**Ducted FPV camera quadcopter for hire**

**Who it is for**
- A rental firm that supplies film crews. They fly close to actors and sets, with a new pilot every week.
- Open propellers are not allowed on these sets. Knocks and rough landings happen daily.

**Volume and cost**
- 5,000 a year.
- Build cost of at most €400, without battery and action camera.

**Flight**
- Four 3.5-inch rotors, each giving 9 N of thrust in bursts.
- Six minutes on the firm's pack: 22.2 V, 1,400 mAh, 225 g.
- Carries an action camera of up to 160 g.
- At most 400 g without pack and action camera.
- Fits a case space of 250 × 280 × 100 mm with its antennas on.

**Hard use**
- A 30 N bump on the side of a duct must not reach the blades.
- A 10 g landing with pack and action camera fitted does no damage.
- The nose camera's lens takes a 50 N push.
- Dry, dusty sets, 0 to 35 °C. No rain.

**What it must fit**
- Pack: XT60 plug, which takes 50 N to push in and 40 N to pull off; 15 mm strap, pulled up to 60 N at each side.
- Action camera: two fingers 3 mm thick, 15 mm round, 6.2 mm apart between centres, with an M5 thumb screw.
- The firm's video system: a module of 33.5 × 33.5 × 13 mm with M2 holes on a 25.5 mm square, a nose camera 19.6 mm wide, and an antenna with an SMA thread.
- The firm's radio: a dipole antenna 150 mm wide.
- The nose camera is set by hand from level to 30° up.

**Upkeep**
- A propeller is changed on set with one common spanner.
- A broken duct is replaced at the depot without scrapping frame or motors.

---

**What it has to lift**

The craft may weigh 400 g, and I aim for 374 g. With the 225 g pack and the 160 g camera that makes 759 g, or 7.4 N, so each rotor hovers at 1.9 N and has 9 N in hand for bursts. The pack holds 22.2 × 1.4 = 31 Wh. Six minutes at an average of 250 W take 25 Wh.

At 10 g the pack presses with 0.225 × 98 = 22 N and the action camera pulls with 16 N. These loads, the 30 N bump and the strap's 60 N size the frame.

**Finding room between four ducts**

A 3.5-inch rotor in a duct of 46.5 mm radius needs 93 mm. Fore and aft I put the axes 95 mm apart, so that two ducts share a 2 mm divider. Across the craft I use 118 mm, which leaves 25 mm between the bores at their closest and a wider space in the middle. With 95 mm both ways the electronics would have to sit above or below the rotors. With 118 mm both ways the craft grows 23 mm longer and heavier for nothing.

The middle space suits a square that stands on its corner. Set straight, a 44 mm control board would put its front corners 43 mm from the rotor axes, inside the ducts. Turned by 45° it clears their walls by about 2 mm. One board carries the flight controller and all four motor controllers, and the video module sits over it on the same four screws. Nuts, grommets, board and module stack up to 26.4 mm, so the bay is 27 mm high.

**A flat frame for hire knocks**

Two flat plates on six aluminium standoffs hold everything. Separate arms could be replaced singly, but each needs an overlapping joint and more screws. I choose a one-piece bottom plate, 3.5 mm thick, with two struts to each motor, and a 2.5 mm top plate.

Strength and stiffness decide the material. At full thrust each strut carries about 4.5 N on a 46.5 mm lever. In the narrower one, 7 × 3.5 mm, that is 209 N mm over 14.3 mm³, or 15 MPa, which is safe. Phenolic laminate costs far less, but with its modulus of 8 GPa the motor would rise about 0.7 mm, and about 33 g on that spring would ring near 100 Hz, low enough to disturb the flight controller. So I rout both plates from carbon cloth laminate, which is about seven times as stiff, and the motor rises 0.1 mm. The fibres run along the struts in the bottom plate and straight across the craft in the top one.

**Ducts that stay off the blades**

One moulding for all four ducts would be scrapped for one broken corner; four single ones need more joints. I mould two ducts in one piece, symmetrical fore and aft, so that one polycarbonate part serves left and right from one mould. The tall inner walls also close the bay's sides and carry its vents.

The outer band is 12 mm high and 2 mm thick, with a rim at top and bottom that makes it a channel. The blades run 2.3 mm from it, and I estimate that 30 N bends it by 2 mm. Slides in the mould form the channel and the vents; the main walls get 0.6° of draft from a parting at mid band. The guards slip over the standoffs and are held between the plates.

**Rotors**

The propeller sits straight on the motor's shaft; a gear would add mass and wear. At 9 N the ideal power for this disc is 9^1.5 / √(2 × 1.2 × 0.0062) = 220 W. The motor's peak torque of 0.089 N m gives 307 W at an estimated 33,000 rpm, which leaves 28 % for losses. In hover the torque falls with the thrust to 0.089 × 1.9/9 = 0.019 N m, against 0.043 N m lasting.

I build the motor round a bought wound stator, magnets and two 4 × 8 × 3 mm shielded bearings. The base and bell are turned from 7075 aluminium, the shaft from hardened 420 stainless steel. The rotor can be pushed out again, so a bent shaft doesn't scrap the stator. The ring behind the magnets is mild steel. Half a magnet's arc, 1.9 mm, at an estimated 1.05 T feeds its 1.25 mm wall, so it carries about 1.6 T. Thrust pulls the shaft's lower washer and an O-ring against the lower bearing, which rests on a land in the base.

The propellers are moulded in polycarbonate, in two hands. An M5 flange nut, 8 mm across flats, holds each.

**Soft parts and the deck**

Feet, nose bumper, tail skid, tail block, camera brackets and dipole holder are moulded in TPU; at 20,000 feet a year printing is too slow. Two of each motor's four screws bear on the plate through open holes in the foot, and the other two hold the foot as well. A worn foot comes off while the motor stays fixed.

On the deck, two milled aluminium brackets take the strap, a die-cut rubber pad grips the pack, and a mount in glass-filled nylon takes the action camera. With the camera's centre some 40 mm over the deck, its 16 N loads the two rear screws with 16 × 40 / 27.5 = 23 N together. The XT60 stands on the tail block's soft floor, which bridges the notch for its leads and passes the push to the deck beside it. Two barbs hold it against the pull.

**Wires and building order**

Three phase wires run from each motor along the inner strut, under a clear polycarbonate channel, and through a notch in the duct wall. The capacitor is taped to the bottom plate and joined by two soft leads, so that the board floats on its grommets. Both antennas sit at the tail, the video one on the SMA socket.

Standoffs, bumper and skid go on first. All phase wires are soldered to the board on the bench, with both its sides open. Then come motors, feet and video module. The nose camera and the dipole go between the two guards, and all drop over the standoffs together. The battery leads are arched, so that the wired tail block can be lifted while the deck slides in under it. Propellers come last.

**Against the brief**

- No open propellers: met from the sides, where a duct surrounds each rotor; above and below, the ducts stay open. Whether the sets allow that is still to be asked of the firm; if not, the guards need grilles.
- Size: met, 219 wide, 242 long and 88 mm high over the antenna.
- Mass: 374 g of 400 g on paper, of which the carbon plates take 64 g; not shown until weighed, as the model leaves out the board's components, solder and glue.
- Payload and six minutes: met on paper, with 36 N against 7.4 N and 25 of 31 Wh; to be flown. That is about all a pack should give, but hover takes only 4 × 0.019 × 1,590 / 0.8 = 151 W.
- 9 N a rotor: to be tested; the power margin is thin, and a shortfall would call for a taller stator. Four motors at 21.5 A draw up to 86 A in bursts through a plug rated for 60 A. The control board measures the pack's current and cuts each burst back to 18 A before the plug or the board itself overheats; how long a burst may last has to be tested. The controllers lower the voltage, so the motors carry more current than the pack gives, and power sets the limit. The motors' lasting torque gives 0.043 / 0.089 × 9 = 4.3 N a rotor at 33,000 × √(4.3 / 9) = 22,800 rpm. That takes 103 W each, or 4 × 103 / 22.2 = 18.6 A from the pack. If a fifth is lost on the way, 18 A still gives each rotor about 3.7 N, nearly twice what hover takes.
- 30 N bump: to be tested. Only 0.3 mm is left by my estimate, of which play on the standoffs takes 0.1 mm; if the blades touch, the band must be thicker.
- 10 g landing: met on paper; to be tested by dropping. If one foot takes all 74 N, the narrow strut bears 74 / 9 × 15 = 123 MPa. That is about what phenolic laminate can stand; carbon cloth with its fibres along the struts stands some 500 MPa. The deck is the other doubt. If 22 N falls on the 22 mm strip between its openings, 2 mm of phenolic laminate would sag 22 × 57³ / (48 × 8,000 × 14.7) = 0.7 mm, and the stack screws end 0.5 mm below it. The 2.5 mm carbon plate sags 0.7 / (7 × 1.25³) = 0.05 mm.
- Strap: met on paper for strength. The bracket bears 60 × 16 / (4 × 9.3) = 26 MPa and yields at some 240 MPa. But both sides' pull, 120 N, comes back through the pack onto the deck. That is over five times the landing's 22 N, so by the same sum 2 mm of phenolic laminate would sag nearly 4 mm, hit the screw ends and perhaps crack. This sets the top plate's 2.5 mm of carbon. With strap and landing together, 142 N, it sags 142 × 57³ / (48 × 56,000 × 28.6) = 0.34 mm and bears 142 × 57 / (4 × 22.9) = 88 MPa. That leaves 0.16 mm over the screw ends, but a 30 mm screw may be 0.42 mm too long, so the screws must be sorted or the standoffs lengthened.
- 50 N on the lens: to be tested. A flat wall meets the duct rims first, but a narrow post reaches the lens, which stands ahead of the bumper. Brackets that give way would have to be of stiffer plastic.
- Plug: push and pull to be tested. The pull puts 40 / (2 × 9.6 × 0.5) = 4 MPa on soft barbs; should they slip, the pocket needs a hard insert.
- Dust and 0 to 35 °C: to be tested, with the six minutes flown at 0 °C, where a pack gives less. The bearings are shielded, but the board has no heat sink and needs moving air; long full load on a bench would overheat it. If hot flight does too, a heat sink must be added.
- Fits: met for strap (16 mm slots), fingers (3.15 mm gaps, 6.2 mm apart) and video system (25.5 mm screw square, 19.6 mm between brackets). The dipole fits too; radio range is to be tested, as the carbon plates block radio waves.
- Camera tilt: met, stopped at 0 and 30°.
- Upkeep: met. One 8 mm spanner changes a propeller, and the guards are separate from frame and motors.
- €400: not costed; parts, moulds and labour at 5,000 a year must be priced before release. The shared guard mould serves it; the carbon plates work against it.

Carbon should also lift the frame's ringing to about 100 × √7 = 260 Hz. That is close to the rotors' speed in hover, 33,000 × √(1.9 / 9) / 60 = 253 Hz, so they may shake the frame hard. The bottom plate must become thicker: 4 mm would ring near 260 × (4 / 3.5)^1.5 = 318 Hz, a quarter above hover. This is to be tested before release, and the price has to bear the carbon. Nor will I release it until the limit on bursts works.

design.py (build123d, millimetres) builds the pieces and their assembly, and ends with product, the parts list, where each made piece names the folder of its shop programs. Its other words: bodies: what moves as one, the first standing still; joins: how the copies of a body hold; joints: a tree, each at 0 in the pose drawn; holds_by: the pair that keeps a setting, or hand, or load; stops: copies that meet at the end of a range; cables: drawn only; order: each copy with the way it comes from, and how far; show: about six seconds of the product at work; in_place: wound, tied or threaded where it sits; yearly: how many are made in a year; spec: the ratings, loads, sizes and flows of such a product; aside: pushed off its place meanwhile; drives: what moves each axis; tools: tool points with their payload; balances: it walks, flies, swims or balances. Part 1 of 2:

FILE: design.py
"""Ducted 3.5 inch FPV camera quadcopter, six cells. The nose points to -y."""

import functools
import math

from build123d import *


# Frame
MOTOR_X, MOTOR_Y = 59, 47.5
FOOT_H, BOTTOM_T, STANDOFF_L, TOP_T = 3, 3.5, 27, 2.5
FLOOR_Z = FOOT_H + BOTTOM_T
CEILING_Z = FLOOR_Z + STANDOFF_L
DECK_Z = CEILING_Z + TOP_T
END_POST_X, END_POST_Y, SIDE_POST_X = 14, 83, 28.5
STANDOFF_D, STANDOFF_THREAD, STANDOFF_AF, STANDOFF_FLAT_L = 3.5, 6.5, 3, 5
M2, M2_PITCH, M2_CORE, M2_CLEAR, M2_COUNTERBORE = 2, 0.4, 1.6, 2.2, 4
HEAD_D, HEAD_H, NUT_H = 3.5, 1.1, 1.6
TAP_RUNOUT = 1.5
DRAFT = 0.6
ROUTED_R = 1.1  # least corner radius in the plates

PLATE_END, PLATE_SIDE, PLATE_PLAY, PLATE_CHAMFER = 85.8, 31.5, 0.25, 0.5
INNER_STRUT_W, INNER_STRUT_ANGLE, OUTER_STRUT_W, OUTER_STRUT_ANGLE = 7.8, 45, 7, 37
SEAT_R, SEAT_FLAT, SEAT_HOLE = 10, 2.2, 7
NOSE_EDGE = [(0, -82.5), (4.5, -82.5), (8.5, -PLATE_END), (16, -PLATE_END)]
REAR_VENTS = [[(0, 22.5), (9.5, 29.5), (8, 38), (0, 34.5)], [(0, 39), (7, 42.5), (7, 53), (0, 50)], [(0, 54), (7, 57), (8.5, 62), (0, 66.5)]]
FRONT_VENTS = [[(0, -26.5), (3.5, -25.5), (9.5, -31.5), (8, -40), (0, -36.5)], [(0, -40.5), (3.5, -41.5), (4, -46.5), (7, -48), (7, -55), (0, -52)], [(0, -56), (7.5, -59.5), (8.5, -66), (0, -63)]]
BOTTOM_END_VENTS = [[(1.3, 70), (9.5, 65.5), (10.5, 70), (4, 79), (1.3, 79)], [(1.5, -72), (10, -68), (13, -77), (1.5, -77)]]
TOP_FRONT_VENT = [(0, -25), (9, -33), (8, -39), (0, -36)]
TOP_END_VENTS = [[(1.3, 70), (9.5, 65.5), (13.5, 76), (11, 79), (8, 76.5), (1.3, 76.5)], [(1.3, -75.5), (1.3, -72), (9.5, -65.5), (14.5, -76), (12, -79.5), (8.5, -75.5)]]
TOP_EDGE_R, TOP_END, TOP_SIDE, TOP_SHOULDER_Y = 48.3, 86.2, 31, 77
LENS_NOTCH = [(0, -79), (6.5, -79), (11, -TOP_END)]
PLUG_NOTCH = [(0, 79), (5.4, 79), (7.6, 81.2), (7.6, TOP_END)]
STACK_Y, STACK_PITCH, SPARE_PITCH = -4, 25.5, 20  # the 25.5 and 20 mm square flight stack patterns
USB_SCREW_X, USB_SCREW_Y = 8, 77.5

# Guard
DUCT_R, GUARD_WALL, DUCT_CORNER_R = 46.5, 1.6, 7
BAND_WALL, RIM_R, RIB_T = 2, 50.5, 2.5
BAND_Z0, BAND_Z1, GUARD_Z0, GUARD_Z1 = 19.5, 31.5, 3.8, 35
GUARD_PARTING = (BAND_Z0 + BAND_Z1) / 2
CROWN_X0, CROWN_X1 = 35, 54
CHEEK_ARCH, MIDDLE_ARCH, ARCH_CHANGE_Y = (26.5, 58), (42, 66), 30
CHEEK_ANGLE, CHEEK_END_X, POCKET_TIP_X, POCKET_ROOF_Z, POCKET_MOUTH_ANGLE = 16, 17.3, 30.8, 32.2, 35
BRIDGE_X, TIE_X, WEDGE_TIP_X, GATE_BOSS_X, GATE_BOSS_D = 90.5, 31.2, 48.5, 33.3, 3.2
TIE_R = GUARD_WALL / 2  # inside corners where the tie meets the round walls
SLEEVE_D, SLEEVE_BORE = 6.4, 3.7
KEY_HOLE_D, KEY_SLOT_H = 2.2, 5  # let a hex key through to the camera's screws
VENT_D, VENT_STEP, VENT_ROWS, VENT_COUNT = 6, 11, [(27.5, -20), (19.5, -14.5)], 5
WIRE_NOTCH_W, WIRE_NOTCH_H = 6.4, 2.8

# Motor 2205, heights from the underside of its base
MOTOR_PCD, BASE_D, BASE_T, BASE_H, BASE_SCALLOP_D, BASE_SCALLOP_R = 12, 17, 2.5, 11.1, 7, 9.8
TUBE_D, TUBE_SHOULDER_D, NECK_H, LAND_D = 9.6, 10.6, 2, 7
BEARING_D, BEARING_BORE, BEARING_W, BEARING_SPLIT_D, LOWER_BEARING_Z, BEARING_PRESS = 8, 4, 3, 5.6, 2.2, 0.01
BEARING_SEAT_D, JOURNAL_D = BEARING_D - BEARING_PRESS, BEARING_BORE  # N7; h5, so that the rotor can be pushed out
STATOR_D, STATOR_H, STATOR_Z, TEETH = 22, 5, 5.8, 12
YOKE_D, TOOTH_W, SHOE_T, SLOT_MOUTH = 12.4, 1.5, 0.8, 1.2
COIL_W, COIL_R0, COIL_R1, COIL_OVERHANG = 3.3, 6.5, 9.9, 1.3
MAGNETS, MAGNET_ARC, MAGNET_Z, MAGNET_H, AIR_GAP, GLUE_GAP = 14, 18, 5.4, 6.2, 0.2, 0.02
COMB_BORE, COMB_H, COMB_PLAY, COMB_R = 22.8, 0.6, 0.05, 0.8  # teeth in the bell space the magnets, and a shoulder stops them
RING_BORE, RING_D = 24.2, 26.7  # its wall carries half a pole's flux below the knee of mild steel
BELL_D, BELL_Z0, BELL_ROOF_Z, BELL_RIM_Z, BELL_Z1, BELL_SEAT_D, BELL_TUCK, BELL_SHOULDER_R = 28.4, 5.3, 12.4, 13.3, 15, 10, 0.35, 2
BELL_WINDOWS, SPOKE_W, WINDOW_R1, WINDOW_CORNER_R, WINDOW_Z = 18, 0.8, 12.2, 0.8, 12.2
SHAFT_D, SHAFT_Z0, SHAFT_Z1, SHAFT_THREAD_Z, SHAFT_PITCH = 5, 1.55, 29.7, 20.5, 0.8
SHAFT_HOLLOW_D, SHAFT_HOLLOW_L = 2.2, 6
SHAFT_SEAT_D, SHAFT_PRESS, SHAFT_SEAT_Z1 = 5.6, 0.03, BELL_Z1 - 0.1  # the thread passes freely through the bell
COLLAR_D, COLLAR_T, SHAFT_STEP_D, SHAFT_TAP = 7.5, 0.9, 5.4, 4.5
CUSHION_CORD, WASHER_D, WASHER_T = 0.8, 5.6, 0.5
LEAD_IN, EDGE_BREAK = 0.3, 0.2

# Propeller: 3.5 inch diameter, 3.5 inch pitch over the outer half, three blades
BLADES, HUB_D, HUB_H, HUB_BORE, BLADE_Z, CAMBER, TRAILING_EDGE = 3, 12, 6.5, 5.1, 3, 0.04, 0.5
CONING = 0.3  # the blades rise so that their pull outward offsets the bending by thrust
# The aerofoil, nose to tail: share of the chord, share of the thickness; it stays full to near its tail, as the mould fills no wall under 1
AEROFOIL = [(0.02, 0.5), (0.1, 0.87), (0.3, 1), (0.6, 0.98), (0.85, 0.85), (0.95, 0.55), (1, 0)]
# Radius, chord, sweep, blade angle, thickness; the root flares into the hub and bears under 30 MPa at full thrust
BLADE_ROWS = [(3.5, 8.6, 0, 22, 3.9), (8, 9, 0, 32, 3), (14, 11.5, 0, 36, 1.9), (21, 14.5, 0, 32, 1.3), (28, 16, 0, 27, 1.2),
              (34, 15.7, -0.1, 23, 1.2), (39, 13.5, -0.4, 20, 1.2), (42, 10.5, -0.7, 19, 1.2), (44, 5.5, -1.2, 18, 1.1)]
PROP_NUT_H, PROP_NUT_FLANGE_D = 6.7, 11.5
# name, side, end, hand (1 anticlockwise from above), angle of the first blade
ROTORS = [("front left", 1, -1, -1, 90), ("front right", -1, -1, 1, 89), ("rear right", -1, 1, -1, 28), ("rear left", 1, 1, 1, 35)]

# Feet, bumper, skid, wire covers
FOOT_EDGE_H, FOOT_SOLE, FOOT_FLOOR = 1.2, 0.55, 1.2
BUMPER_X, BUMPER_BACK_Y, BUMPER_LIP_X, BUMPER_LIP_T, BUMPER_FLOOR = 17.3, 78.5, 15, 1.2, 1.5
SKID_X, SKID_PAD_X, SKID_Y0, SKID_Y1 = 17.3, 5.5, 80, 87
COVER_W, COVER_H, COVER_WALL, COVER_L, COVER_START = 7.6, 3, 1, 30.5, 15  # a clear channel over the phase wires

# Nose camera and its brackets
CAMERA_Y, CAMERA_Z, CAMERA_TILT = -75.5, 21, 30
CAMERA_W, CAMERA_H, CAMERA_FRONT, CAMERA_BACK, LENS_D, LENS_REACH, BARREL_D = 19.6, 19.5, 5, 8.5, 18, 13.5, 15.5
LOCK_R, CAMERA_THREAD, CLAMP_WASHER_D, CLAMP_WASHER_T = 5.2, 4.5, 5, 0.3
EYE_H = 17  # the brackets' eyes lie flush in the guards' cheeks and leave a seam there
EYE_GRIP, EYE_SQUEEZE = 0.2, 0.1  # the soft eyes are this much tight on the standoffs, and in the guards' gaps
CHEEK_T, CHEEK_H, CHEEK_BACK = 3, 13, 8
CAMERA_SEAM_Y, SEAM_W = -1.8, 0.3

# Action camera mount: GoPro fingers, 3 thick, 15 round and 6.2 apart, in gaps of 3.15 at the hinge; M5 screw and nut
MOUNT_PLAN = [(0, -71.5), (3.5, -71.5), (10.5, -63.5), (10.5, -41), (0, -41)]
MOUNT_T, MOUNT_FLOOR, HINGE_Y, HINGE_H, PRONG_R, PRONG_FOOT = 3, 1.9, -55.5, 10.4, 6.3, 7.6
PRONG_X0, PRONG_X1, PRONG_EDGE_R, FINGER_PITCH, FINGER_ROOM_R, PRONG_GAP, GAP_DRAFT, HINGE_HOLE = -8.7, 9.8, 0.6, 6.2, 8, 3.15, 0.5, 5.2
HINGE_NUT_D, HINGE_NUT_AF, HINGE_NUT_H, HINGE_NUT_DEPTH, HINGE_NUT_PRESS = 5, 8, 2.5, 3.3, 0.16
MOUNT_SCREWS = [(0, -67.5), (-7, -44), (7, -44)]
PRESS_NUT_HOLE, PRESS_NUT_KNURL, PRESS_NUT_D, PRESS_NUT_H = 3.5, 3.58, 5, 1.4

# Battery deck: loops for a 15 mm strap
LOOP_X, LOOP_T, LOOP_W, LOOP_H, LOOP_CHAMFER, LOOP_BEVEL, STRAP_W, STRAP_H, STRAP_R = 20, 3.5, 24.4, 12, 3, 0.6, 16, 8, 1.6
LOOP_BASE_T, LOOP_BASE_X, LOOP_NOSE_W, LOOP_NOTCH_X, LOOP_FLOOR, LOOP_THREAD = 3, 32.5, 12, 24.5, 1.5, 4.5
LOOP_SCREW_X, LOOP_SCREW_Y = LOOP_X + LOOP_T / 2, (LOOP_W + STRAP_W) / 4
PAD_T = 2
PAD_PLAN = [(0, -21.5), (9.5, -30), (12.5, -30), (12.5, 32), (10, 44), (7, 44), (0, 40)]
PAD_VENT, PAD_WINDOW = [(0, 24), (8.5, 30), (7.5, 39), (0, 35.5)], [(2, 11), (8.5, 13), (8.5, 23.5), (2, 18)]

# Tail: XT60 plug (pins 7.2 apart), SMA socket (1/4-36), antennas
TAIL_PLAN = [(0, 76), (8, 76), (11.5, 79.7), (17.2, 79.7), (17.2, 86.3), (12, 86.3), (9, 89.5), (0, 89.5)]
CROWN_PLAN = [(0, 76.8), (7.6, 76.8), (10.6, 80), (10.6, 86), (8.4, 88.7), (0, 88.7)]
TAIL_H, TAIL_CROWN_H, TAIL_FLOOR, HOOD_W, HOOD_T = 7, 8.2, 5.8, 14, 3
XT60_W, XT60_T, XT60_H, XT60_BEVEL, XT60_PITCH, XT60_PIN_D, XT60_SLIT = 15.6, 8, 15.6, 2.4, 7.2, 3.5, 0.4
XT60_CUP_D, XT60_CUP, XT60_GRIP_W, XT60_GRIP_Z0, XT60_GRIP_Z1, XT60_GRIP_DEPTH = 4.3, 4.4, 10, 1.2, 6.2, 0.5  # solder cups and finger grips
PLUG_FLOOR, PLUG_GRIP, PLUG_SLOT_W, LINER_H = 1.2, 0.1, 5.4, 2.8  # the block carries the plug and lines the plate's notch
SHRINK_WALL, SHRINK_L = 0.4, 7  # sleeves over the cups
ANTENNA_Y, ANTENNA_Z, ANTENNA_ANGLE = 95.7, 41.6, 44
SMA_D, SMA_PITCH, SMA_AF, SMA_THREAD_L, SMA_NUT_H, SMA_PLUG_Z, SMA_PLUG_H = 6.35, 0.7, 8, 9.5, 1.6, 4.5, 8
ANTENNA_STEPS, ANTENNA_CAP_D, ANTENNA_CAP_H = [(6.4, 9), (5.2, 8.5), (3.6, 16.5)], 13, 14.5
DIPOLE_Y, DIPOLE_Z, DIPOLE_SPAN, DIPOLE_D, DIPOLE_BODY = 109, 33, 150, 6, 37
WING_X, WING_T, WING_Z1, WING_RING_R, WEB_Y, WEB_T, WEB_Z0 = 14.8, 2.8, 37.5, 4.7, 86.6, 1.8, 15
WING_BORE = 5.5  # closed rings, stretched over the dipole's body

# Electronics bay
BOARD_W, BOARD_T, BOARD_SIDE, BOARD_NOSE, BOARD_HOLE, BOARD_TAB_W, BOARD_TAB_Y = 44, 1.6, 24.5, 29.5, 3, 21.6, 37.7
BATTERY_PAD_X, BATTERY_PAD_Y, PHASE_PITCH, PHASE_PAD_R = 6.6, 33.6, 6.4, 20.2
CAPACITOR_PAD_X, CAPACITOR_PAD_Y = 1.5, 32.4
BOARD_TURN, BOARD_CORNER_R, SOCKET_ALONG, SOCKET_OUT = 45, 1, 13.9, 18.7
GROMMET_D, GROMMET_FLANGE = 4.6, 3.5
BOARD_Z = FLOOR_Z + NUT_H + GROMMET_FLANGE
VIDEO_W, VIDEO_H = 33.5, 13
GROMMET_TOP_Z = BOARD_Z + BOARD_T + GROMMET_FLANGE
VIDEO_Z = GROMMET_TOP_Z + NUT_H  # between nuts on the stack screws, so that the grommets carry the board alone
CAPACITOR_D, CAPACITOR_L, CAPACITOR_Y, CAPACITOR_LEG_D, CAPACITOR_LEG_L, CAPACITOR_PITCH = 10, 16, 39, 0.6, 1.5, 5
TAPE_W, TAPE_T, CAPACITOR_Z = 8, 1.6, 12.4
RECEIVER_W, RECEIVER_L, RECEIVER_H, RECEIVER_Y = 11, 18, 3.5, 65
USB_BOARD_W, USB_BOARD_L, USB_BOARD_T = 20.6, 10, 1
PHASE_WIRE_D, PHASE_WIRE_PITCH, BATTERY_WIRE_D, LEAD_D, COAX_D = 1.7, 1.8, 3.5, 0.8, 1.2
SOCKET_MOUTH, SOCKET_H, SOCKET_PITCH = 2.6, 3, 1
# Plug-in leads, by their wires: a six-way, a four-way and a five-way plug, so that none fits another's socket
VIDEO_LEAD, USB_LEAD = ("red", "black", "white", "grey", "brown", "yellow"), ("red", "white", "green", "black")
RECEIVER_LEAD, RECEIVER_WAYS = ("red", "black", "blue", "yellow"), 5

ON_FLOOR = (Align.CENTER, Align.CENTER, Align.MIN)
HANGING = (Align.CENTER, Align.CENTER, Align.MAX)
MOTORS = [(side * MOTOR_X, end * MOTOR_Y) for _, side, end, _, _ in ROTORS]
NOSE_POSTS = [(-END_POST_X, -END_POST_Y), (END_POST_X, -END_POST_Y)]
TAIL_POSTS = [(-END_POST_X, END_POST_Y), (END_POST_X, END_POST_Y)]
SIDE_POSTS = [(-SIDE_POST_X, 0), (SIDE_POST_X, 0)]
POSTS = NOSE_POSTS + TAIL_POSTS + SIDE_POSTS
USB_SCREWS = [(-USB_SCREW_X, USB_SCREW_Y), (USB_SCREW_X, USB_SCREW_Y)]
LOOP_SCREWS = [(side * LOOP_SCREW_X, end * LOOP_SCREW_Y) for side in (1, -1) for end in (1, -1)]
EYE_Z0, EYE_Z1 = CAMERA_Z - EYE_H / 2, CAMERA_Z + EYE_H / 2
SLOPE = math.tan(math.radians(DRAFT))


def polar(radius, angle, centre=(0, 0)):
    return (centre[0] + radius * math.cos(math.radians(angle)), centre[1] + radius * math.sin(math.radians(angle)))


def swung(point, angle):
    return polar(point[1], angle + 90, polar(point[0], angle))


BOARD_HOLES = [swung((STACK_PITCH / 2, STACK_PITCH / 2), angle) for angle in (0, 90, 180, 270)]
STACK_SCREWS = [polar(STACK_PITCH / math.sqrt(2), angle, (0, STACK_Y)) for angle in (0, 90, 180, 270)]
BASE_SCREWS = [polar(MOTOR_PCD / 2, angle) for angle in (0, 90, 180, 270)]
# Two screws of each motor pass through its foot and bear on the plate; the other two hold the foot as well
MOTOR_SCREWS = [(x + dx, y + dy) for x, y in MOTORS for dx, dy in BASE_SCREWS[0::2]]
FOOT_SCREWS = [(x + dx, y + dy) for x, y in MOTORS for dx, dy in BASE_SCREWS[1::2]]
FRONT_DUCT = (MOTOR_X, -MOTOR_Y)


def across(half):
    """The corners of a whole outline from those of its +x half."""
    return half + [(-x, y) for x, y in reversed(half) if x]


def outline(points, radius=0, plane=Plane.XY):
    """A polygon with rounded corners."""
    turns = lambda a, b, c: abs((b[0] - a[0]) * (c[1] - b[1]) - (b[1] - a[1]) * (c[0] - b[0])) > 1e-6
    corners = [b for a, b, c in zip(points[-1:] + points[:-1], points, points[1:] + points[:1]) if turns(a, b, c)]
    if sum(a[0] * b[1] - a[1] * b[0] for a, b in zip(corners, corners[1:] + corners[:1])) < 0:
        corners.reverse()
    with BuildSketch(plane) as sketch:
        Polygon(*corners, align=None)
        if radius:
            fillet(sketch.vertices(), radius)
    return sketch.sketch


def disc(diameter, centre=(0, 0)):
    with BuildSketch() as sketch:
        with Locations(centre):
            Circle(diameter / 2)
    return sketch.sketch


def turned(points):
    """A solid of revolution about z from (radius, z) corners."""
    with BuildPart() as part:
        revolve(outline(points, plane=Plane.XZ), Axis.Z)
    return part.part


def tapered(plan, z0, z1, angle=DRAFT):
    """A plan drawn from z0 to z1, its sides leaning in by the angle of draft."""
    way = (0, 0, math.copysign(1, z1 - z0))
    with BuildPart() as part:
        extrude(plan.moved(Location((0, 0, z0))), abs(z1 - z0), dir=way)
        draft([face for face in part.faces() if abs(face.normal_at().Z) < 0.5], Plane((0, 0, z0), z_dir=way), angle)
    return part.part


def drafted(plan, parting, z0, z1, angle=DRAFT):
    """A moulded wall that is widest at the parting; with a negative angle, a hole that is narrowest there."""
    with BuildPart() as part:
        add(tapered(plan, parting, z0, angle))
        add(tapered(plan, parting, z1, angle))
    return part.part


def tapped_hole(depth):
    """A blind M2 hole from z = 0 down, with the tap's run-out and the drill's point."""
    drilled = depth + TAP_RUNOUT
    return turned([(0, 0), (M2 / 2, 0), (M2 / 2, -depth), (M2_CORE / 2, -depth), (M2_CORE / 2, -drilled), (0, -drilled - 0.3 * M2_CORE)])


# ---------------------------------------------------------------- carbon frame

def seat_plan(scale_by=1):
    r, flat = SEAT_R * scale_by, SEAT_FLAT * scale_by
    return across([(flat, -r), (r, -flat), (r, flat), (flat, r)])


@functools.cache
def bottom_plan():
    """The bottom plate with its strut windows: a waisted spine and two struts to each motor seat."""
    strut_l = math.hypot(MOTOR_X - END_POST_X, MOTOR_Y - END_POST_Y) - 2
    with BuildSketch() as plan:
        add(outline([*NOSE_EDGE, (19, -80), (PLATE_SIDE, -70), (PLATE_SIDE, 0), (0, 0)]))
        with Locations(FRONT_DUCT):
            Circle(DUCT_R, mode=Mode.SUBTRACT)
            Rectangle(strut_l, OUTER_STRUT_W, rotation=180 + OUTER_STRUT_ANGLE, align=(Align.MIN, Align.CENTER))
            Rectangle(strut_l, INNER_STRUT_W, rotation=180 - INNER_STRUT_ANGLE, align=(Align.MIN, Align.CENTER))
            add(outline(seat_plan()))
            Rectangle(SEAT_R, SEAT_R, align=(Align.MAX, Align.CENTER))
        mirror(about=Plane.XZ)
        mirror(about=Plane.YZ)
        fillet(plan.vertices(), ROUTED_R)
    return plan.sketch


def make_bottom_plate():
    with BuildPart() as part:
        with BuildSketch():
            add(bottom_plan())
            for vent in REAR_VENTS + FRONT_VENTS:
                add(outline(across(vent), ROUTED_R), mode=Mode.SUBTRACT)
            for vent in BOTTOM_END_VENTS:
                for side in (1, -1):
                    add(outline([(side * x, y) for x, y in vent], ROUTED_R), mode=Mode.SUBTRACT)
        extrude(amount=BOTTOM_T)
        underside = part.faces().sort_by(Axis.Z)[0]
        strut_windows = [wire for wire in underside.inner_wires() if abs(wire.center().X) > END_POST_X]
        chamfer([edge for wire in (underside.outer_wire(), *strut_windows) for edge in wire.edges()], PLATE_CHAMFER)
        with Locations(*MOTORS):
            Hole(SEAT_HOLE / 2)
        with Locations(*POSTS, *STACK_SCREWS, *MOTOR_SCREWS, *FOOT_SCREWS, *USB_SCREWS, *MOUNT_SCREWS):
            Hole(M2_CLEAR / 2)
        with Locations((0, STACK_Y)):
            with GridLocations(SPARE_PITCH, SPARE_PITCH, 2, 2):
                Hole(M2_CLEAR / 2)
    return part.part


@functools.cache
def top_plan():
    shoulder_x = MOTOR_X - math.sqrt(TOP_EDGE_R**2 - (TOP_SHOULDER_Y - MOTOR_Y) ** 2)
    side = [(END_POST_X + 2, TOP_END), (shoulder_x + 0.5, TOP_SHOULDER_Y - 0.9), (TOP_SIDE, MOTOR_Y)]
    with BuildSketch() as plan:
        add(outline(across(LENS_NOTCH + [(x, -y) for x, y in side] + side[::-1] + PLUG_NOTCH[::-1])))
        with Locations(*MOTORS):
            Circle(TOP_EDGE_R, mode=Mode.SUBTRACT)
        fillet(plan.vertices(), ROUTED_R)
    return plan.sketch


def make_top_plate():
    with BuildPart() as part:
        with BuildSketch():
            add(top_plan())
            for vent in [*REAR_VENTS, TOP_FRONT_VENT]:
                add(outline(across(vent), ROUTED_R), mode=Mode.SUBTRACT)
            for vent in TOP_END_VENTS:
                for side in (1, -1):
                    add(outline([(side * x, y) for x, y in vent], ROUTED_R), mode=Mode.SUBTRACT)
            for side, end in ((1, 1), (1, -1), (-1, 1), (-1, -1)):
                add(outline([(side * x, end * y) for x, y in PAD_WINDOW], ROUTED_R), mode=Mode.SUBTRACT)
        extrude(amount=TOP_T)
        with Locations(*POSTS, *LOOP_SCREWS):
            Hole(M2_CLEAR / 2)
        with Locations(*MOUNT_SCREWS):
            Hole(PRESS_NUT_HOLE / 2)
    return part.part


def make_standoff():
    with BuildPart() as part:
        Cylinder(STANDOFF_D / 2, STANDOFF_L, align=ON_FLOOR)
        chamfer(part.edges().filter_by(GeomType.CIRCLE), EDGE_BREAK)
        with Locations(Location((0, 0, STANDOFF_L)), Location((0, 0, 0), (180, 0, 0))):
            add(tapped_hole(STANDOFF_THREAD), mode=Mode.SUBTRACT)
        # spanner flats
        with Locations((0, 0, STANDOFF_L / 2)):
            with GridLocations(STANDOFF_AF + STANDOFF_D, 0, 2, 1):
                Box(STANDOFF_D, STANDOFF_D, STANDOFF_FLAT_L, mode=Mode.SUBTRACT)
    return part.part


# ---------------------------------------------------------------- guard

def cheek_y(x, distance):
    """On the cheek's plane that lies at a distance from the front rotor's axis."""
    angle = math.radians(CHEEK_ANGLE)
    return -MOTOR_Y - (distance - (MOTOR_X - x) * math.sin(angle)) / math.cos(angle)


def facets(distance):
    """The four corners of the front duct's faceted outer half, from the divider round to the nose."""
    return [polar(distance / math.cos(math.radians(22.5)), angle, FRONT_DUCT) for angle in (67.5, 22.5, -22.5, -67.5)]


def round_corners(sketch, points, radius):
    fillet([v for v in sketch.vertices() if any(math.dist((v.X, v.Y), p) < 0.01 for p in points)], radius)


def guard_plan(distance, cheek_end, inboard):
    """Both ducts seen from above: bridge, facets and cheeks at a distance from the rotors, closed by the corners inboard."""
    corners = facets(distance)[1:]
    bridge_x = BRIDGE_X + distance - DUCT_R
    bridge_y = corners[0][1] + corners[0][0] - bridge_x
    knee = (MOTOR_X - distance * math.tan(math.radians(CHEEK_ANGLE / 2)), -MOTOR_Y - distance)
    with BuildSketch() as plan:
        add(outline([(bridge_x, 0), (bridge_x, bridge_y), *corners, knee, (cheek_end, cheek_y(cheek_end, distance)), *inboard]))
        round_corners(plan, corners, DUCT_CORNER_R + distance - DUCT_R)
        round_corners(plan, [knee], distance)
        round_corners(plan, [(bridge_x, bridge_y)], 2)
        mirror(about=Plane.XZ)
    return plan.sketch


def wall_plan():
    outer_r = DUCT_R + GUARD_WALL
    mouth = polar(outer_r, 180 + POCKET_MOUTH_ANGLE, FRONT_DUCT)
    tie = (TIE_X, -MOTOR_Y + math.sqrt(outer_r**2 - (MOTOR_X - TIE_X) ** 2))
    with BuildSketch() as plan:
        with BuildLine():
            ThreePointArc(mouth, polar(outer_r, 180, FRONT_DUCT), tie)
            Line(tie, mouth)
        make_face()
        mirror(about=Plane.XZ)
        add(guard_plan(DUCT_R + BAND_WALL, END_POST_X, [mouth, tie, (TIE_X, 0)]))
        round_corners(plan, [tie, (TIE_X, -tie[1])], TIE_R)
    return plan.sketch


def duct_plan():
    """The front duct's bore: round beside the bay, faceted outboard."""
    corners = facets(DUCT_R)
    ends = [polar(DUCT_R, angle, FRONT_DUCT) for angle in (90, 180, 270)]
    with BuildSketch() as plan:
        with BuildLine():
            Polyline(ends[0], *corners, ends[2])
            ThreePointArc(*ends)
        make_face()
        round_corners(plan, corners, DUCT_CORNER_R)
    return plan.sketch


def between_ducts(x0, x1):
    """What lies between the two round walls from x0 to x1."""
    with BuildSketch() as plan:
        add(outline([(x0, -15), (x1, -15), (x1, 15), (x0, 15)]))
        with Locations(FRONT_DUCT, (MOTOR_X, MOTOR_Y)):
            Circle(DUCT_R + GUARD_WALL, mode=Mode.SUBTRACT)
        fillet(plan.vertices().group_by(Axis.X)[0], TIE_R)
        with Locations((GATE_BOSS_X, 0)):
            Circle(GATE_BOSS_D / 2, mode=Mode.SUBTRACT)
    return plan.sketch


@functools.cache
def cheek_pocket():
    """The hollow behind the front cheek, open below and toward the bay."""
    spread = GUARD_PARTING * SLOPE
    back = DUCT_R + spread
    with BuildPart() as part:
        with BuildSketch():
            add(outline([(END_POST_X - 1, cheek_y(END_POST_X - 1, back)), (POCKET_TIP_X, cheek_y(POCKET_TIP_X, back)), (POCKET_TIP_X, -72), (END_POST_X + 4, -72), (END_POST_X - 1, -80)]))
            with Locations(FRONT_DUCT):
                Circle(DUCT_R + GUARD_WALL + 0.05 - spread, mode=Mode.SUBTRACT)
        extrude(amount=POCKET_ROOF_Z, taper=DRAFT)
    return part.part


def under_arch(arch, lift=0):
    """Seen from the front: all that lies under the guard's lower edge, raised by lift."""
    (x0, x1), drop = arch, BAND_Z0 - GUARD_Z0
    radius = ((x1 - x0) ** 2 + drop**2) / (2 * drop)
    with BuildSketch(Plane.XZ) as plan:
        add(outline([(0, -5), (120, -5), (120, BAND_Z0 + lift), (x1, BAND_Z0 + lift), (x1, GUARD_Z0 + lift), (0, GUARD_Z0 + lift)]))
        with Locations((x1, BAND_Z0 - radius)):
            Circle(radius + lift)
    return plan.sketch


def over_crown(sink=0):
    """Seen from the front: all that lies over the guard's upper edge, lowered by sink."""
    return outline([(0, GUARD_Z1 - sink), (CROWN_X0, GUARD_Z1 - sink), (CROWN_X1, BAND_Z1 - sink), (120, BAND_Z1 - sink), (120, 45), (0, 45)], plane=Plane.XZ)


@functools.cache
def guard_side_cores():
    """The front duct's hexagonal vents, two key holes and the gap for an eye on the standoff, all open toward -x."""
    cores = []
    for z, first in VENT_ROWS:
        for k in range(VENT_COUNT):
            x, y = polar(DUCT_R - 2, 180 - first - k * VENT_STEP, FRONT_DUCT)
            with BuildPart() as vent:
                with BuildSketch(Plane.YZ.offset(x - 7)):
                    with Locations((y, z)):
                        RegularPolygon(VENT_D / 2 + 0.1, 6)
                extrude(amount=7.5, taper=1)
            cores.append(vent.part)
    for y, height in ((CAMERA_Y, KEY_HOLE_D + 0.4), (CAMERA_Y + LOCK_R, KEY_SLOT_H)):
        wall_x = MOTOR_X - math.sqrt(DUCT_R**2 - (y + MOTOR_Y) ** 2)
        with BuildPart() as key_hole:
            with BuildSketch(Plane.YZ.offset(wall_x - 4)):
                with Locations((y, CAMERA_Z)):
                    SlotOverall(height, KEY_HOLE_D, rotation=90)
            extrude(amount=5.5, taper=DRAFT)
        cores.append(key_hole.part)
    with BuildPart() as gap:
        with BuildSketch(Plane.YZ.offset(END_POST_X - 6)):
            with Locations((-END_POST_Y - 1, CAMERA_Z)):
                Rectangle(10, EYE_H - EYE_SQUEEZE + 2 * 6 * SLOPE)
        extrude(amount=CHEEK_END_X - END_POST_X + 6, taper=DRAFT)
    return cores + [gap.part]


@functools.cache
def make_guard():
    """Two ducts in one moulding; the same piece serves left and right."""
    wall = lambda plan: drafted(plan, GUARD_PARTING, GUARD_Z0 - 1, GUARD_Z1 + 1)
    hole = lambda plan: drafted(plan, GUARD_PARTING, GUARD_Z0 - 2, GUARD_Z1 + 2, -DRAFT)
    both_ends = lambda shape: [shape, shape.mirror(Plane.XZ)]
    sleeves = [(END_POST_X, -END_POST_Y), (END_POST_X, END_POST_Y), (SIDE_POST_X, 0)]
    fork_x = MOTOR_X - MOTOR_Y + (DUCT_R + BAND_WALL) * math.sqrt(2)
    with BuildPart() as ribs:
        extrude(guard_plan(RIM_R, CHEEK_END_X + 0.5, [(CHEEK_END_X + 0.5, cheek_y(CHEEK_END_X, DUCT_R + 1)), FRONT_DUCT, (MOTOR_X, 0)]), GUARD_Z1 + 1, dir=(0, 0, 1))
        with BuildPart(mode=Mode.INTERSECT):
            extrude(under_arch(CHEEK_ARCH, RIB_T), 110, both=True)
            extrude(over_crown(RIB_T), 110, both=True)
    with BuildPart() as part:
        add(wall(wall_plan()))
        add(ribs.part)
        add(both_ends(hole(duct_plan())), mode=Mode.SUBTRACT)
        add(hole(outline([(fork_x, 0), (BRIDGE_X, fork_x - BRIDGE_X), (BRIDGE_X, BRIDGE_X - fork_x)], 0.8)), mode=Mode.SUBTRACT)
        add(hole(between_ducts(TIE_X + GUARD_WALL, WEDGE_TIP_X)), mode=Mode.SUBTRACT)
        add(both_ends(cheek_pocket()), mode=Mode.SUBTRACT)
        fairing = [(END_POST_X, -END_POST_Y - 1), (END_POST_X, -END_POST_Y - SLEEVE_D / 2), (CHEEK_END_X + 4, -END_POST_Y - SLEEVE_D / 2), (CHEEK_END_X + 1, -END_POST_Y - 1.8)]
        add(both_ends(drafted(outline(fairing), GUARD_PARTING, FLOOR_Z, CEILING_Z)))
        for centre in sleeves:
            add(drafted(disc(SLEEVE_D, centre), GUARD_PARTING, FLOOR_Z, CEILING_Z))
            add(drafted(disc(SLEEVE_BORE, centre), GUARD_PARTING, 0, DECK_Z, -0.5), mode=Mode.SUBTRACT)
        # crown and arches
        extrude(over_crown(), 110, both=True, mode=Mode.SUBTRACT)
        extrude(under_arch(MIDDLE_ARCH), ARCH_CHANGE_Y, both=True, mode=Mode.SUBTRACT)
        for end in (1, -1):
            extrude(under_arch(CHEEK_ARCH).moved(Location((0, end * ARCH_CHANGE_Y, 0))), 80, dir=(0, end, 0), mode=Mode.SUBTRACT)
        # rebates that locate it on the two plates
        for plan, z in ((bottom_plan(), 0), (top_plan(), CEILING_Z)):
            rebate = Face(plan.face().outer_wire().offset_2d(PLATE_PLAY)).moved(Location((0, 0, z)))
            extrude(rebate, FLOOR_Z, dir=(0, 0, 1), mode=Mode.SUBTRACT)
        for end in (1, -1):
            with Locations(Location((MOTOR_X, end * MOTOR_Y, FLOOR_Z), (0, 0, 180 + end * INNER_STRUT_ANGLE))):
                with Locations((DUCT_R, 0)):
                    Box(8, WIRE_NOTCH_W, 2 * WIRE_NOTCH_H, mode=Mode.SUBTRACT)
        add([shape for core in guard_side_cores() for shape in both_ends(core)], mode=Mode.SUBTRACT)
    return part.part


# ---------------------------------------------------------------- motor

def make_motor_base():
    upper_seat, lower_seat = BASE_H - BEARING_W, LOWER_BEARING_Z + BEARING_W
    tube_r, seat_r = TUBE_D / 2 - GLUE_GAP, BEARING_SEAT_D / 2
    with BuildPart() as part:
        add(turned([(seat_r + LEAD_IN, 0), (BASE_D / 2, 0), (BASE_D / 2, BASE_T), (TUBE_D / 2, BASE_T), (TUBE_D / 2, BASE_T + NECK_H),
                    (TUBE_SHOULDER_D / 2, BASE_T + NECK_H), (TUBE_SHOULDER_D / 2, STATOR_Z), (tube_r, STATOR_Z),
                    (tube_r, BASE_H - EDGE_BREAK), (tube_r - EDGE_BREAK, BASE_H), (seat_r + LEAD_IN, BASE_H), (seat_r, BASE_H - LEAD_IN), (seat_r, upper_seat),
                    (LAND_D / 2, upper_seat), (LAND_D / 2, lower_seat), (seat_r, lower_seat), (seat_r, LEAD_IN)]))
        with PolarLocations(BASE_SCALLOP_R, 4, 45):
            Cylinder(BASE_SCALLOP_D / 2, BASE_T, align=ON_FLOOR, mode=Mode.SUBTRACT)
        with Locations(*BASE_SCREWS):
            Cylinder(M2 / 2, BASE_T, align=ON_FLOOR, mode=Mode.SUBTRACT)
    return part.part


def make_stator():
    with BuildPart() as part:
        with BuildSketch():
            Circle(STATOR_D / 2)
            Circle(STATOR_D / 2 - SHOE_T, mode=Mode.SUBTRACT)
            with PolarLocations(STATOR_D / 2, TEETH):
                Rectangle(3, SLOT_MOUTH, mode=Mode.SUBTRACT)
            with PolarLocations(0, TEETH, 180 / TEETH):
                Rectangle(STATOR_D / 2 - SHOE_T / 2, TOOTH_W, align=(Align.MIN, Align.CENTER))
            Circle(YOKE_D / 2)
            Circle(TUBE_D / 2, mode=Mode.SUBTRACT)
        extrude(amount=STATOR_H)
    return part.part


def make_winding():
    """Twelve coils and the ring of crossover wires under them."""
    with BuildPart() as coil:
        with BuildSketch(Plane.YZ.offset(COIL_R0)):
            with Locations((0, STATOR_H / 2)):
                RectangleRounded(COIL_W, STATOR_H + 2 * COIL_OVERHANG, COIL_OVERHANG)
                Rectangle(TOOTH_W, STATOR_H, mode=Mode.SUBTRACT)
        extrude(amount=COIL_R1 - COIL_R0)
    with BuildPart() as part:
        with PolarLocations(0, TEETH, 180 / TEETH):
            add(coil.part)
        add(turned([(COIL_R0 - 0.4, -1.1), (COIL_R0 + 0.6, -1.1), (COIL_R0 + 0.6, -0.3), (COIL_R0 - 0.4, -0.3)]))
    return part.part


def bell_window():
    """A wedge between two spokes, with a round nose toward the hub."""
    half = 180 / BELL_WINDOWS
    apex = (SPOKE_W / 2 / math.sin(math.radians(half)), 0)
    with BuildSketch() as window:
        Circle(WINDOW_R1)
        add(outline([apex, polar(BELL_D, -half, apex), polar(BELL_D, half, apex)]), mode=Mode.INTERSECT)
        fillet(window.vertices(), WINDOW_CORNER_R)
    return window.sketch


BELL_BORE = RING_D + 2 * GLUE_GAP
MAGNET_SEAT_Z = MAGNET_Z + MAGNET_H
RING_SEAT_Z = MAGNET_SEAT_Z - COMB_H
RING_H = RING_SEAT_Z - BELL_Z0
POCKET_ARC = MAGNET_ARC + 2 * math.degrees(COMB_PLAY / (COMB_BORE / 2))


def magnet_pocket():
    """The gap between two teeth of the comb, open toward the axis."""
    with BuildSketch() as pocket:
        Circle(BELL_BORE / 2 - GLUE_GAP)
        add(outline([(0, 0), polar(BELL_D, -POCKET_ARC / 2), polar(BELL_D, POCKET_ARC / 2)]), mode=Mode.INTERSECT)
        fillet(pocket.vertices().group_by(Axis.X)[-1], COMB_R)
        Circle(COMB_BORE / 2 - COMB_R, mode=Mode.SUBTRACT)
    return pocket.sketch


def bell_section():
    """Half of the bell through its axis: a barrel-shaped skirt under a shallow cone."""
    r = BELL_D / 2
    with BuildSketch(Plane.XZ) as section:
        add(outline([(BELL_BORE / 2, BELL_Z0), (r - BELL_TUCK, BELL_Z0), (r, BELL_Z0 + 2), (r, BELL_RIM_Z), (BELL_SEAT_D / 2, BELL_Z1),
                     (SHAFT_SEAT_D / 2, BELL_Z1), (SHAFT_SEAT_D / 2, BELL_ROOF_Z + LEAD_IN), (SHAFT_SEAT_D / 2 + LEAD_IN, BELL_ROOF_Z),
                     (COMB_BORE / 2, BELL_ROOF_Z), (COMB_BORE / 2, RING_SEAT_Z), (BELL_BORE / 2, RING_SEAT_Z)]))
        round_corners(section, [(r, BELL_Z0 + 2)], 8)
        round_corners(section, [(r, BELL_RIM_Z)], BELL_SHOULDER_R)
    return section.sketch


def make_motor_bell():
    with BuildPart() as part:
        revolve(bell_section(), Axis.Z)
        with BuildSketch(Plane.XY.offset(WINDOW_Z)):
            with PolarLocations(0, BELL_WINDOWS):
                add(bell_window())
        extrude(amount=BELL_Z1, mode=Mode.SUBTRACT)
        with BuildSketch(Plane.XY.offset(RING_SEAT_Z)):
            with PolarLocations(0, MAGNETS):
                add(magnet_pocket())
        extrude(amount=COMB_H, mode=Mode.SUBTRACT)
    return part.part


def make_flux_ring():
    with BuildPart() as part:
        Cylinder(RING_D / 2, RING_H, align=ON_FLOOR)
        chamfer(part.edges().filter_by(GeomType.CIRCLE).sort_by(Axis.Z)[-1], LEAD_IN)
        Hole(RING_BORE / 2)
    return part.part


def make_magnet():
    with BuildPart() as part:
        inner, outer = STATOR_D / 2 + AIR_GAP, RING_BORE / 2 - GLUE_GAP
        revolve(outline([(inner, 0), (outer, 0), (outer, MAGNET_H), (inner, MAGNET_H)], plane=Plane.XZ), Axis.Z, MAGNET_ARC)
    return part.part


def make_motor_shaft():
    journal, press, thread = JOURNAL_D / 2, (SHAFT_SEAT_D + SHAFT_PRESS) / 2, SHAFT_D / 2
    with BuildPart() as part:
        add(turned([(0, SHAFT_Z0), (journal - LEAD_IN, SHAFT_Z0), (journal, SHAFT_Z0 + LEAD_IN), (journal, BASE_H), (SHAFT_STEP_D / 2, BASE_H), (SHAFT_STEP_D / 2, BELL_ROOF_Z - COLLAR_T),
                    (COLLAR_D / 2, BELL_ROOF_Z - COLLAR_T), (COLLAR_D / 2, BELL_ROOF_Z), (press, BELL_ROOF_Z), (press, SHAFT_SEAT_Z1 - LEAD_IN), (thread, SHAFT_SEAT_Z1),
                    (thread, SHAFT_Z1 - 0.5), (thread - 0.5, SHAFT_Z1), (0, SHAFT_Z1)]))
        with Locations(Location((0, 0, SHAFT_Z0), (180, 0, 0))):
            add(tapped_hole(SHAFT_TAP), mode=Mode.SUBTRACT)
        hollow, floor = SHAFT_HOLLOW_D / 2, SHAFT_Z1 - SHAFT_HOLLOW_L
        add(turned([(0, SHAFT_Z1), (hollow, SHAFT_Z1), (hollow, floor), (0, floor - 0.3 * SHAFT_HOLLOW_D)]), mode=Mode.SUBTRACT)
    return part.part


def ring(outside, bore, height):
    with BuildPart() as part:
        Cylinder(outside / 2, height, align=ON_FLOOR)
        Hole(bore / 2)
    return part.part


def make_bearing_inner():
    return ring(BEARING_SPLIT_D - 0.1, BEARING_BORE, BEARING_W)


def make_bearing_outer():
    with BuildPart() as part:
        Cylinder(BEARING_D / 2, BEARING_W, align=ON_FLOOR)
        chamfer(part.edges().filter_by(GeomType.CIRCLE), EDGE_BREAK)
        Hole(BEARING_SPLIT_D / 2)
    return part.part


def make_cushion():
    with BuildPart() as part:
        Torus((BEARING_BORE + CUSHION_CORD) / 2, CUSHION_CORD / 2)
    return part.part


def make_shaft_washer():
    return ring(WASHER_D, M2_CLEAR, WASHER_T)


# ---------------------------------------------------------------- propeller

def blade_chord(row, hand):
    """Trailing edge, middle and leading edge of a blade section's camber line."""
    r, chord, sweep, angle, _ = row
    (dy, dz), rise = polar(chord / 2, angle), r * math.tan(math.radians(CONING))
    return [Vector(r, hand * (sweep + k * dy), BLADE_Z + rise + k * dz + (k == 0) * CAMBER * chord) for k in (-1, 0, 1)]


def blade_section(row, hand):
    """A round nose and a thin tail, on a parabolic camber line."""
    trail, middle, lead = blade_chord(row, hand)
    upright = Vector(0, 0, 0.5 / math.cos(math.radians(row[3])))
    camber = lambda s: lead + (trail - lead) * s + (middle - (lead + trail) / 2) * 4 * s * (1 - s)
    face = lambda side: [camber(s) + upright * side * (share * row[4] + (1 - share) * s * TRAILING_EDGE) for s, share in AEROFOIL]
    back, belly = face(1), face(-1)
    steps = [math.sqrt(s) for s, _ in AEROFOIL]
    skin = Edge.make_spline([*back[::-1], lead, *belly], parameters=[*(-s for s in steps[::-1]), 0, *steps])
    return Face(Wire([skin, Edge.make_line(belly[-1], back[-1])]))


def propeller(hand):
    with BuildPart() as blade:
        loft([blade_section(row, hand) for row in BLADE_ROWS])
    with BuildPart() as part:
        add(drafted(disc(HUB_D), BLADE_Z, 0, HUB_H, 1))
        with PolarLocations(0, BLADES):
            add(blade.part)
        Hole(HUB_BORE / 2)
    return part.part


def make_propeller_ccw():
    return propeller(1)


def make_propeller_cw():
    with BuildPart() as part:
        mirror(propeller(1), about=Plane.XZ)
    return part.part


def make_prop_nut():
    with BuildPart() as part:
        add(turned([(0, 0), (PROP_NUT_FLANGE_D / 2, 0), (PROP_NUT_FLANGE_D / 2, 0.6), (3.9, 1.5), (3.9, PROP_NUT_H - 0.7), (3.2, PROP_NUT_H), (0, PROP_NUT_H)]))
        with BuildSketch():
            RegularPolygon(4, 6, major_radius=False)
        extrude(amount=4.8)
        Hole(SHAFT_D / 2)
    return part.part


# ---------------------------------------------------------------- soft parts under the frame; z = 0 lies on the plate

def make_foot():
    with BuildPart() as part:
        extrude(outline(seat_plan(), ROUTED_R), FOOT_EDGE_H, dir=(0, 0, -1))
        loft([outline(seat_plan(), ROUTED_R, Plane.XY.offset(-FOOT_EDGE_H)), outline(seat_plan(FOOT_SOLE), ROUTED_R, Plane.XY.offset(-FOOT_H))])
        Cylinder(SEAT_HOLE / 2 - 1, 1, align=HANGING, mode=Mode.SUBTRACT)
        with Locations(*BASE_SCREWS[0::2]):
            Hole(M2_COUNTERBORE / 2)
        with Locations(*[(x, y, -FOOT_FLOOR) for x, y in BASE_SCREWS[1::2]]):
            Cylinder(M2_COUNTERBORE / 2, FOOT_H, align=HANGING, mode=Mode.SUBTRACT)
            Hole(M2_CLEAR / 2)
    return part.part


def nose_line(ahead, end_x):
    return [(x, y - ahead) for x, y in NOSE_EDGE[:-1]] + [(end_x, -PLATE_END - ahead)]


def make_bumper():
    front = PLATE_PLAY + BUMPER_LIP_T
    with BuildPart() as part:
        sole = across(nose_line(front, BUMPER_LIP_X) + [(BUMPER_X, -END_POST_Y), (BUMPER_X, -BUMPER_BACK_Y - 1.5), (BUMPER_LIP_X, -BUMPER_BACK_Y), (0, -BUMPER_BACK_Y)])
        extrude(outline(sole), FOOT_H, dir=(0, 0, -1), taper=3)
        lip = across(nose_line(front, BUMPER_LIP_X) + nose_line(PLATE_PLAY, BUMPER_LIP_X)[::-1])
        extrude(outline(lip), BOTTOM_T - 0.1, taper=1)
        with Locations(*[(x, y, -BUMPER_FLOOR) for x, y in NOSE_POSTS]):
            Cylinder(M2_COUNTERBORE / 2, FOOT_H, align=HANGING, mode=Mode.SUBTRACT)
            Hole(M2_CLEAR / 2)
    return part.part


def make_tail_skid():
    with BuildPart() as part:
        extrude(outline(across([(SKID_X, SKID_Y0), (SKID_X, SKID_Y1)]), 2), BUMPER_FLOOR, dir=(0, 0, -1))
        for side in (1, -1):
            pad = [(side * x, y) for x, y in ((SKID_PAD_X, SKID_Y0), (END_POST_X - 2.2, SKID_Y0), (END_POST_X - 2.2, SKID_Y1), (SKID_PAD_X, SKID_Y1))]
            extrude(outline(pad, 1, Plane.XY.offset(-BUMPER_FLOOR)), FOOT_H - BUMPER_FLOOR, dir=(0, 0, -1), taper=5)
        with Locations(*TAIL_POSTS):
            Hole(M2_CLEAR / 2)
    return part.part


COVER_SECTION = across([(0, COVER_H - COVER_WALL), (COVER_W / 2 - COVER_WALL, COVER_H - COVER_WALL), (COVER_W / 2 - COVER_WALL, 0), (COVER_W / 2, 0),
                        (COVER_W / 2, COVER_H - 0.5), (COVER_W / 2 - 0.5, COVER_H), (0, COVER_H)])


def make_wire_cover():
    with BuildPart() as part:
        extrude(outline(COVER_SECTION, plane=Plane.YZ), COVER_L)
    return part.part


# ---------------------------------------------------------------- cameras

LOCK_AT = polar(LOCK_R, CAMERA_TILT / 2)
CAMERA_THREADS = [(side, y, z) for side in (1, -1) for y, z in ((0, 0), LOCK_AT)]

def make_camera():
    """The origin is its pivot; it looks along -y."""
    lens = [(0, CAMERA_FRONT), (BARREL_D / 2, CAMERA_FRONT), (BARREL_D / 2, LENS_REACH - 4.5), (LENS_D / 2, LENS_REACH - 3.5), (LENS_D / 2, LENS_REACH - 0.8), (LENS_D / 2 - 0.8, LENS_REACH),
            (6.7, LENS_REACH), (6.4, LENS_REACH - 0.6), (5, LENS_REACH - 0.6), (4.6, LENS_REACH - 1.2), (2.5, LENS_REACH - 0.6), (0, LENS_REACH - 0.4)]
    with BuildPart() as part:
        with Locations((0, -CAMERA_FRONT, 0)):
            Box(CAMERA_W, CAMERA_FRONT + CAMERA_BACK, CAMERA_H, align=(Align.CENTER, Align.MIN, Align.CENTER))
        fillet(part.edges().filter_by(Axis.Y), 5)
        fillet(part.faces().sort_by(Axis.Y)[-1].edges(), 2)
        with BuildSketch(Plane.XZ.offset(-CAMERA_SEAM_Y)):
            Rectangle(2 * CAMERA_W, 2 * CAMERA_H)
            RectangleRounded(CAMERA_W - 2 * SEAM_W, CAMERA_H - 2 * SEAM_W, 5 - SEAM_W, mode=Mode.SUBTRACT)
        extrude(amount=SEAM_W, mode=Mode.SUBTRACT)
        with Locations(Rotation(90, 0, 0)):
            add(turned(lens))
        chin = across([(1.8, -CAMERA_FRONT + 3), (4.2, -LENS_REACH + 1)])
        extrude(outline(chin, 1, Plane.XY.offset(-CAMERA_H / 2 - 0.5)), 3)
        for side, y, z in CAMERA_THREADS:
            with Locations(Location((side * CAMERA_W / 2, y, z), (0, side * 90, 0))):
                Cylinder(M2 / 2, CAMERA_THREAD + 1, align=HANGING, mode=Mode.SUBTRACT)
    return part.part


@functools.cache
def eye_bore():
    """Straight and tight, with a lead-in at each end."""
    r, end = (STANDOFF_D - EYE_GRIP) / 2, EYE_H / 2
    return turned([(0, -end), (r + LEAD_IN, -end), (r, LEAD_IN - end), (r, end - LEAD_IN), (r + LEAD_IN, end), (0, end)])


def make_camera_bracket():
    """A soft eye that grips the standoff, and a cheek with the pivot and the tilt slot; turned over, it serves the other side."""
    inner, pivot = CAMERA_W / 2 - END_POST_X, CAMERA_Y + END_POST_Y
    with BuildPart() as part:
        Cylinder(SLEEVE_D / 2, EYE_H)
        with BuildSketch(Plane.YZ.offset(inner)):
            add(outline([(0, -CHEEK_H / 2), (pivot + CHEEK_BACK, -CHEEK_H / 2), (pivot + CHEEK_BACK, CHEEK_H / 2), (0, CHEEK_H / 2)], 1.5))
            with Locations((pivot, 0)):
                Circle(M2_CLEAR / 2, mode=Mode.SUBTRACT)
            stop = math.degrees((M2_CLEAR - M2) / 2 / LOCK_R)
            SlotArc(Edge.make_circle(LOCK_R, Plane((pivot, 0, 0)), stop - CAMERA_TILT / 2, CAMERA_TILT / 2 - stop), M2_CLEAR, mode=Mode.SUBTRACT)
        extrude(amount=CHEEK_T)
        web = [(inner + 1, 1.5), (0, 1.5), (0, SLEEVE_D / 2 - 0.05), (inner + 1, SLEEVE_D / 2 + 0.6)]
        extrude(outline(web), CHEEK_H / 2, both=True)
        face = [(0, 0), (0, -SLEEVE_D / 2), (SLEEVE_D / 2, 0.05 - SLEEVE_D / 2), (SLEEVE_D / 2, 0)]
        extrude(outline(face), EYE_H / 2, both=True)
        add(eye_bore(), mode=Mode.SUBTRACT)
    return part.part


@functools.cache
def hinge_core():
    """The M5 cross hole of the three prongs and the pocket for its nut."""
    with BuildPart() as part:
        with BuildSketch(Plane.YZ.offset(PRONG_X1 + 4)):
            with Locations((HINGE_Y, HINGE_H)):
                Circle(HINGE_HOLE / 2 + 0.2)
        extrude(amount=PRONG_X0 - PRONG_X1 - 4.5, taper=0.5)
        with BuildSketch(Plane.YZ.offset(PRONG_X1 + 4)):
            with Locations((HINGE_Y, HINGE_H)):
                RegularPolygon((HINGE_NUT_AF - HINGE_NUT_PRESS) / 2, 6, major_radius=False, rotation=30)
        extrude(amount=-4 - HINGE_NUT_DEPTH)
    return part.part


def make_camera_mount():
    top, lean_out = HINGE_H + PRONG_R + 0.1, math.tan(math.radians(GAP_DRAFT))
    with BuildPart() as gaps:
        with BuildSketch(Plane.XZ.offset(-HINGE_Y)):
            with GridLocations(FINGER_PITCH, 0, 2, 1):
                add(outline(across([(PRONG_GAP / 2 + (z - HINGE_H) * lean_out, z) for z in (0, top)])))
        extrude(amount=2 * PRONG_R, both=True)
    with BuildPart() as dishes:
        with Locations((0, HINGE_Y, HINGE_H)):
            Cylinder(FINGER_ROOM_R, 2 * FINGER_PITCH, rotation=(0, 90, 0))
        add(gaps.part, mode=Mode.INTERSECT)
    with BuildPart() as part:
        with BuildSketch(Plane.YZ):
            with BuildLine():
                lean = math.degrees(math.acos(PRONG_R / math.hypot(PRONG_FOOT, HINGE_H - 1)) - math.atan2(HINGE_H - 1, PRONG_FOOT))
                shoulders = [polar(PRONG_R, angle, (HINGE_Y, HINGE_H)) for angle in (lean, 90, 180 - lean)]
                ThreePointArc(*shoulders)
                Polyline(shoulders[2], (HINGE_Y - PRONG_FOOT, 1), (HINGE_Y + PRONG_FOOT, 1), shoulders[0])
            make_face()
        extrude(amount=PRONG_X1 + 1, both=True)
        extrude(outline([(PRONG_X0, 0), (PRONG_X1, 0), (PRONG_X1 - top * SLOPE, top), (PRONG_X0 + top * SLOPE, top)], plane=Plane.XZ), 80, dir=(0, -1, 0), mode=Mode.INTERSECT)
        add(gaps.part, mode=Mode.SUBTRACT)
        fillet([edge for edge in part.edges() if edge.bounding_box().size.X < 1 and edge.center().Z > MOUNT_T], PRONG_EDGE_R)
        extrude(outline(across(MOUNT_PLAN), 1.5), MOUNT_T, taper=2)
        add([dishes.part, hinge_core()], mode=Mode.SUBTRACT)
        with Locations(*[(x, y, MOUNT_FLOOR) for x, y in MOUNT_SCREWS]):
            Cylinder(M2_COUNTERBORE / 2, MOUNT_T - MOUNT_FLOOR, align=ON_FLOOR, mode=Mode.SUBTRACT)
            Hole(M2_CLEAR / 2)
    return part.part


# ---------------------------------------------------------------- battery deck

LOOP_PLAN = [(LOOP_X, -LOOP_W / 2), (LOOP_NOTCH_X, -LOOP_W / 2), (LOOP_BASE_X, -LOOP_NOSE_W / 2), (LOOP_BASE_X, LOOP_NOSE_W / 2), (LOOP_NOTCH_X, LOOP_W / 2), (LOOP_X, LOOP_W / 2)]


def make_strap_bracket():
    with BuildPart() as part:
        with BuildSketch(Plane.YZ.offset(LOOP_X)):
            add(outline(across([(LOOP_W / 2, 0), (LOOP_W / 2, LOOP_H - LOOP_CHAMFER), (LOOP_W / 2 - LOOP_CHAMFER, LOOP_H)])))
        extrude(amount=LOOP_T)
        chamfer(part.faces().sort_by(Axis.Z)[-1].edges().filter_by(Axis.Y), LOOP_BEVEL)
        extrude(outline(LOOP_PLAN), LOOP_BASE_T)
        with BuildSketch(Plane.YZ.offset(LOOP_X)):
            RectangleRounded(STRAP_W, 2 * STRAP_H, STRAP_R)
        extrude(amount=LOOP_NOTCH_X - LOOP_X, mode=Mode.SUBTRACT)
        with Locations((SIDE_POST_X, 0, LOOP_BASE_T)):
            CounterBoreHole(M2_CLEAR / 2, M2_COUNTERBORE / 2, LOOP_BASE_T - LOOP_FLOOR)
        with Locations(*[Location((LOOP_SCREW_X, end * LOOP_SCREW_Y, 0), (180, 0, 0)) for end in (1, -1)]):
            add(tapped_hole(LOOP_THREAD), mode=Mode.SUBTRACT)
    return part.part


PAD_R = 0.8
PAD_HOLES = [across(PAD_VENT)] + [[(side * x, end * y) for x, y in PAD_WINDOW] for side in (1, -1) for end in (1, -1)]


def make_battery_pad():
    with BuildPart() as part:
        with BuildSketch():
            add(outline(across(PAD_PLAN), PAD_R))
            for hole in PAD_HOLES:
                add(outline(hole, PAD_R), mode=Mode.SUBTRACT)
        extrude(amount=PAD_T)
    return part.part


# ---------------------------------------------------------------- tail

ANTENNA_SEAT = Location((0, ANTENNA_Y, ANTENNA_Z), (ANTENNA_ANGLE - 90, 0, 0))
ANTENNA_WAY = (0, *polar(1, ANTENNA_ANGLE))


def xt60_plan(grow=0):
    w, t = XT60_W / 2 + grow, XT60_T / 2 + grow
    return [(w, -t), (w, t), (XT60_BEVEL - w, t), (-w, t - XT60_BEVEL), (-w, XT60_BEVEL - t), (XT60_BEVEL - w, -t)]


def on_hood(along, up):
    """(y, z) in the tail block, from the SMA socket's seat along and across the antenna."""
    return polar(up, ANTENNA_ANGLE + 90, polar(along, ANTENNA_ANGLE, (ANTENNA_Y, ANTENNA_Z - DECK_Z)))
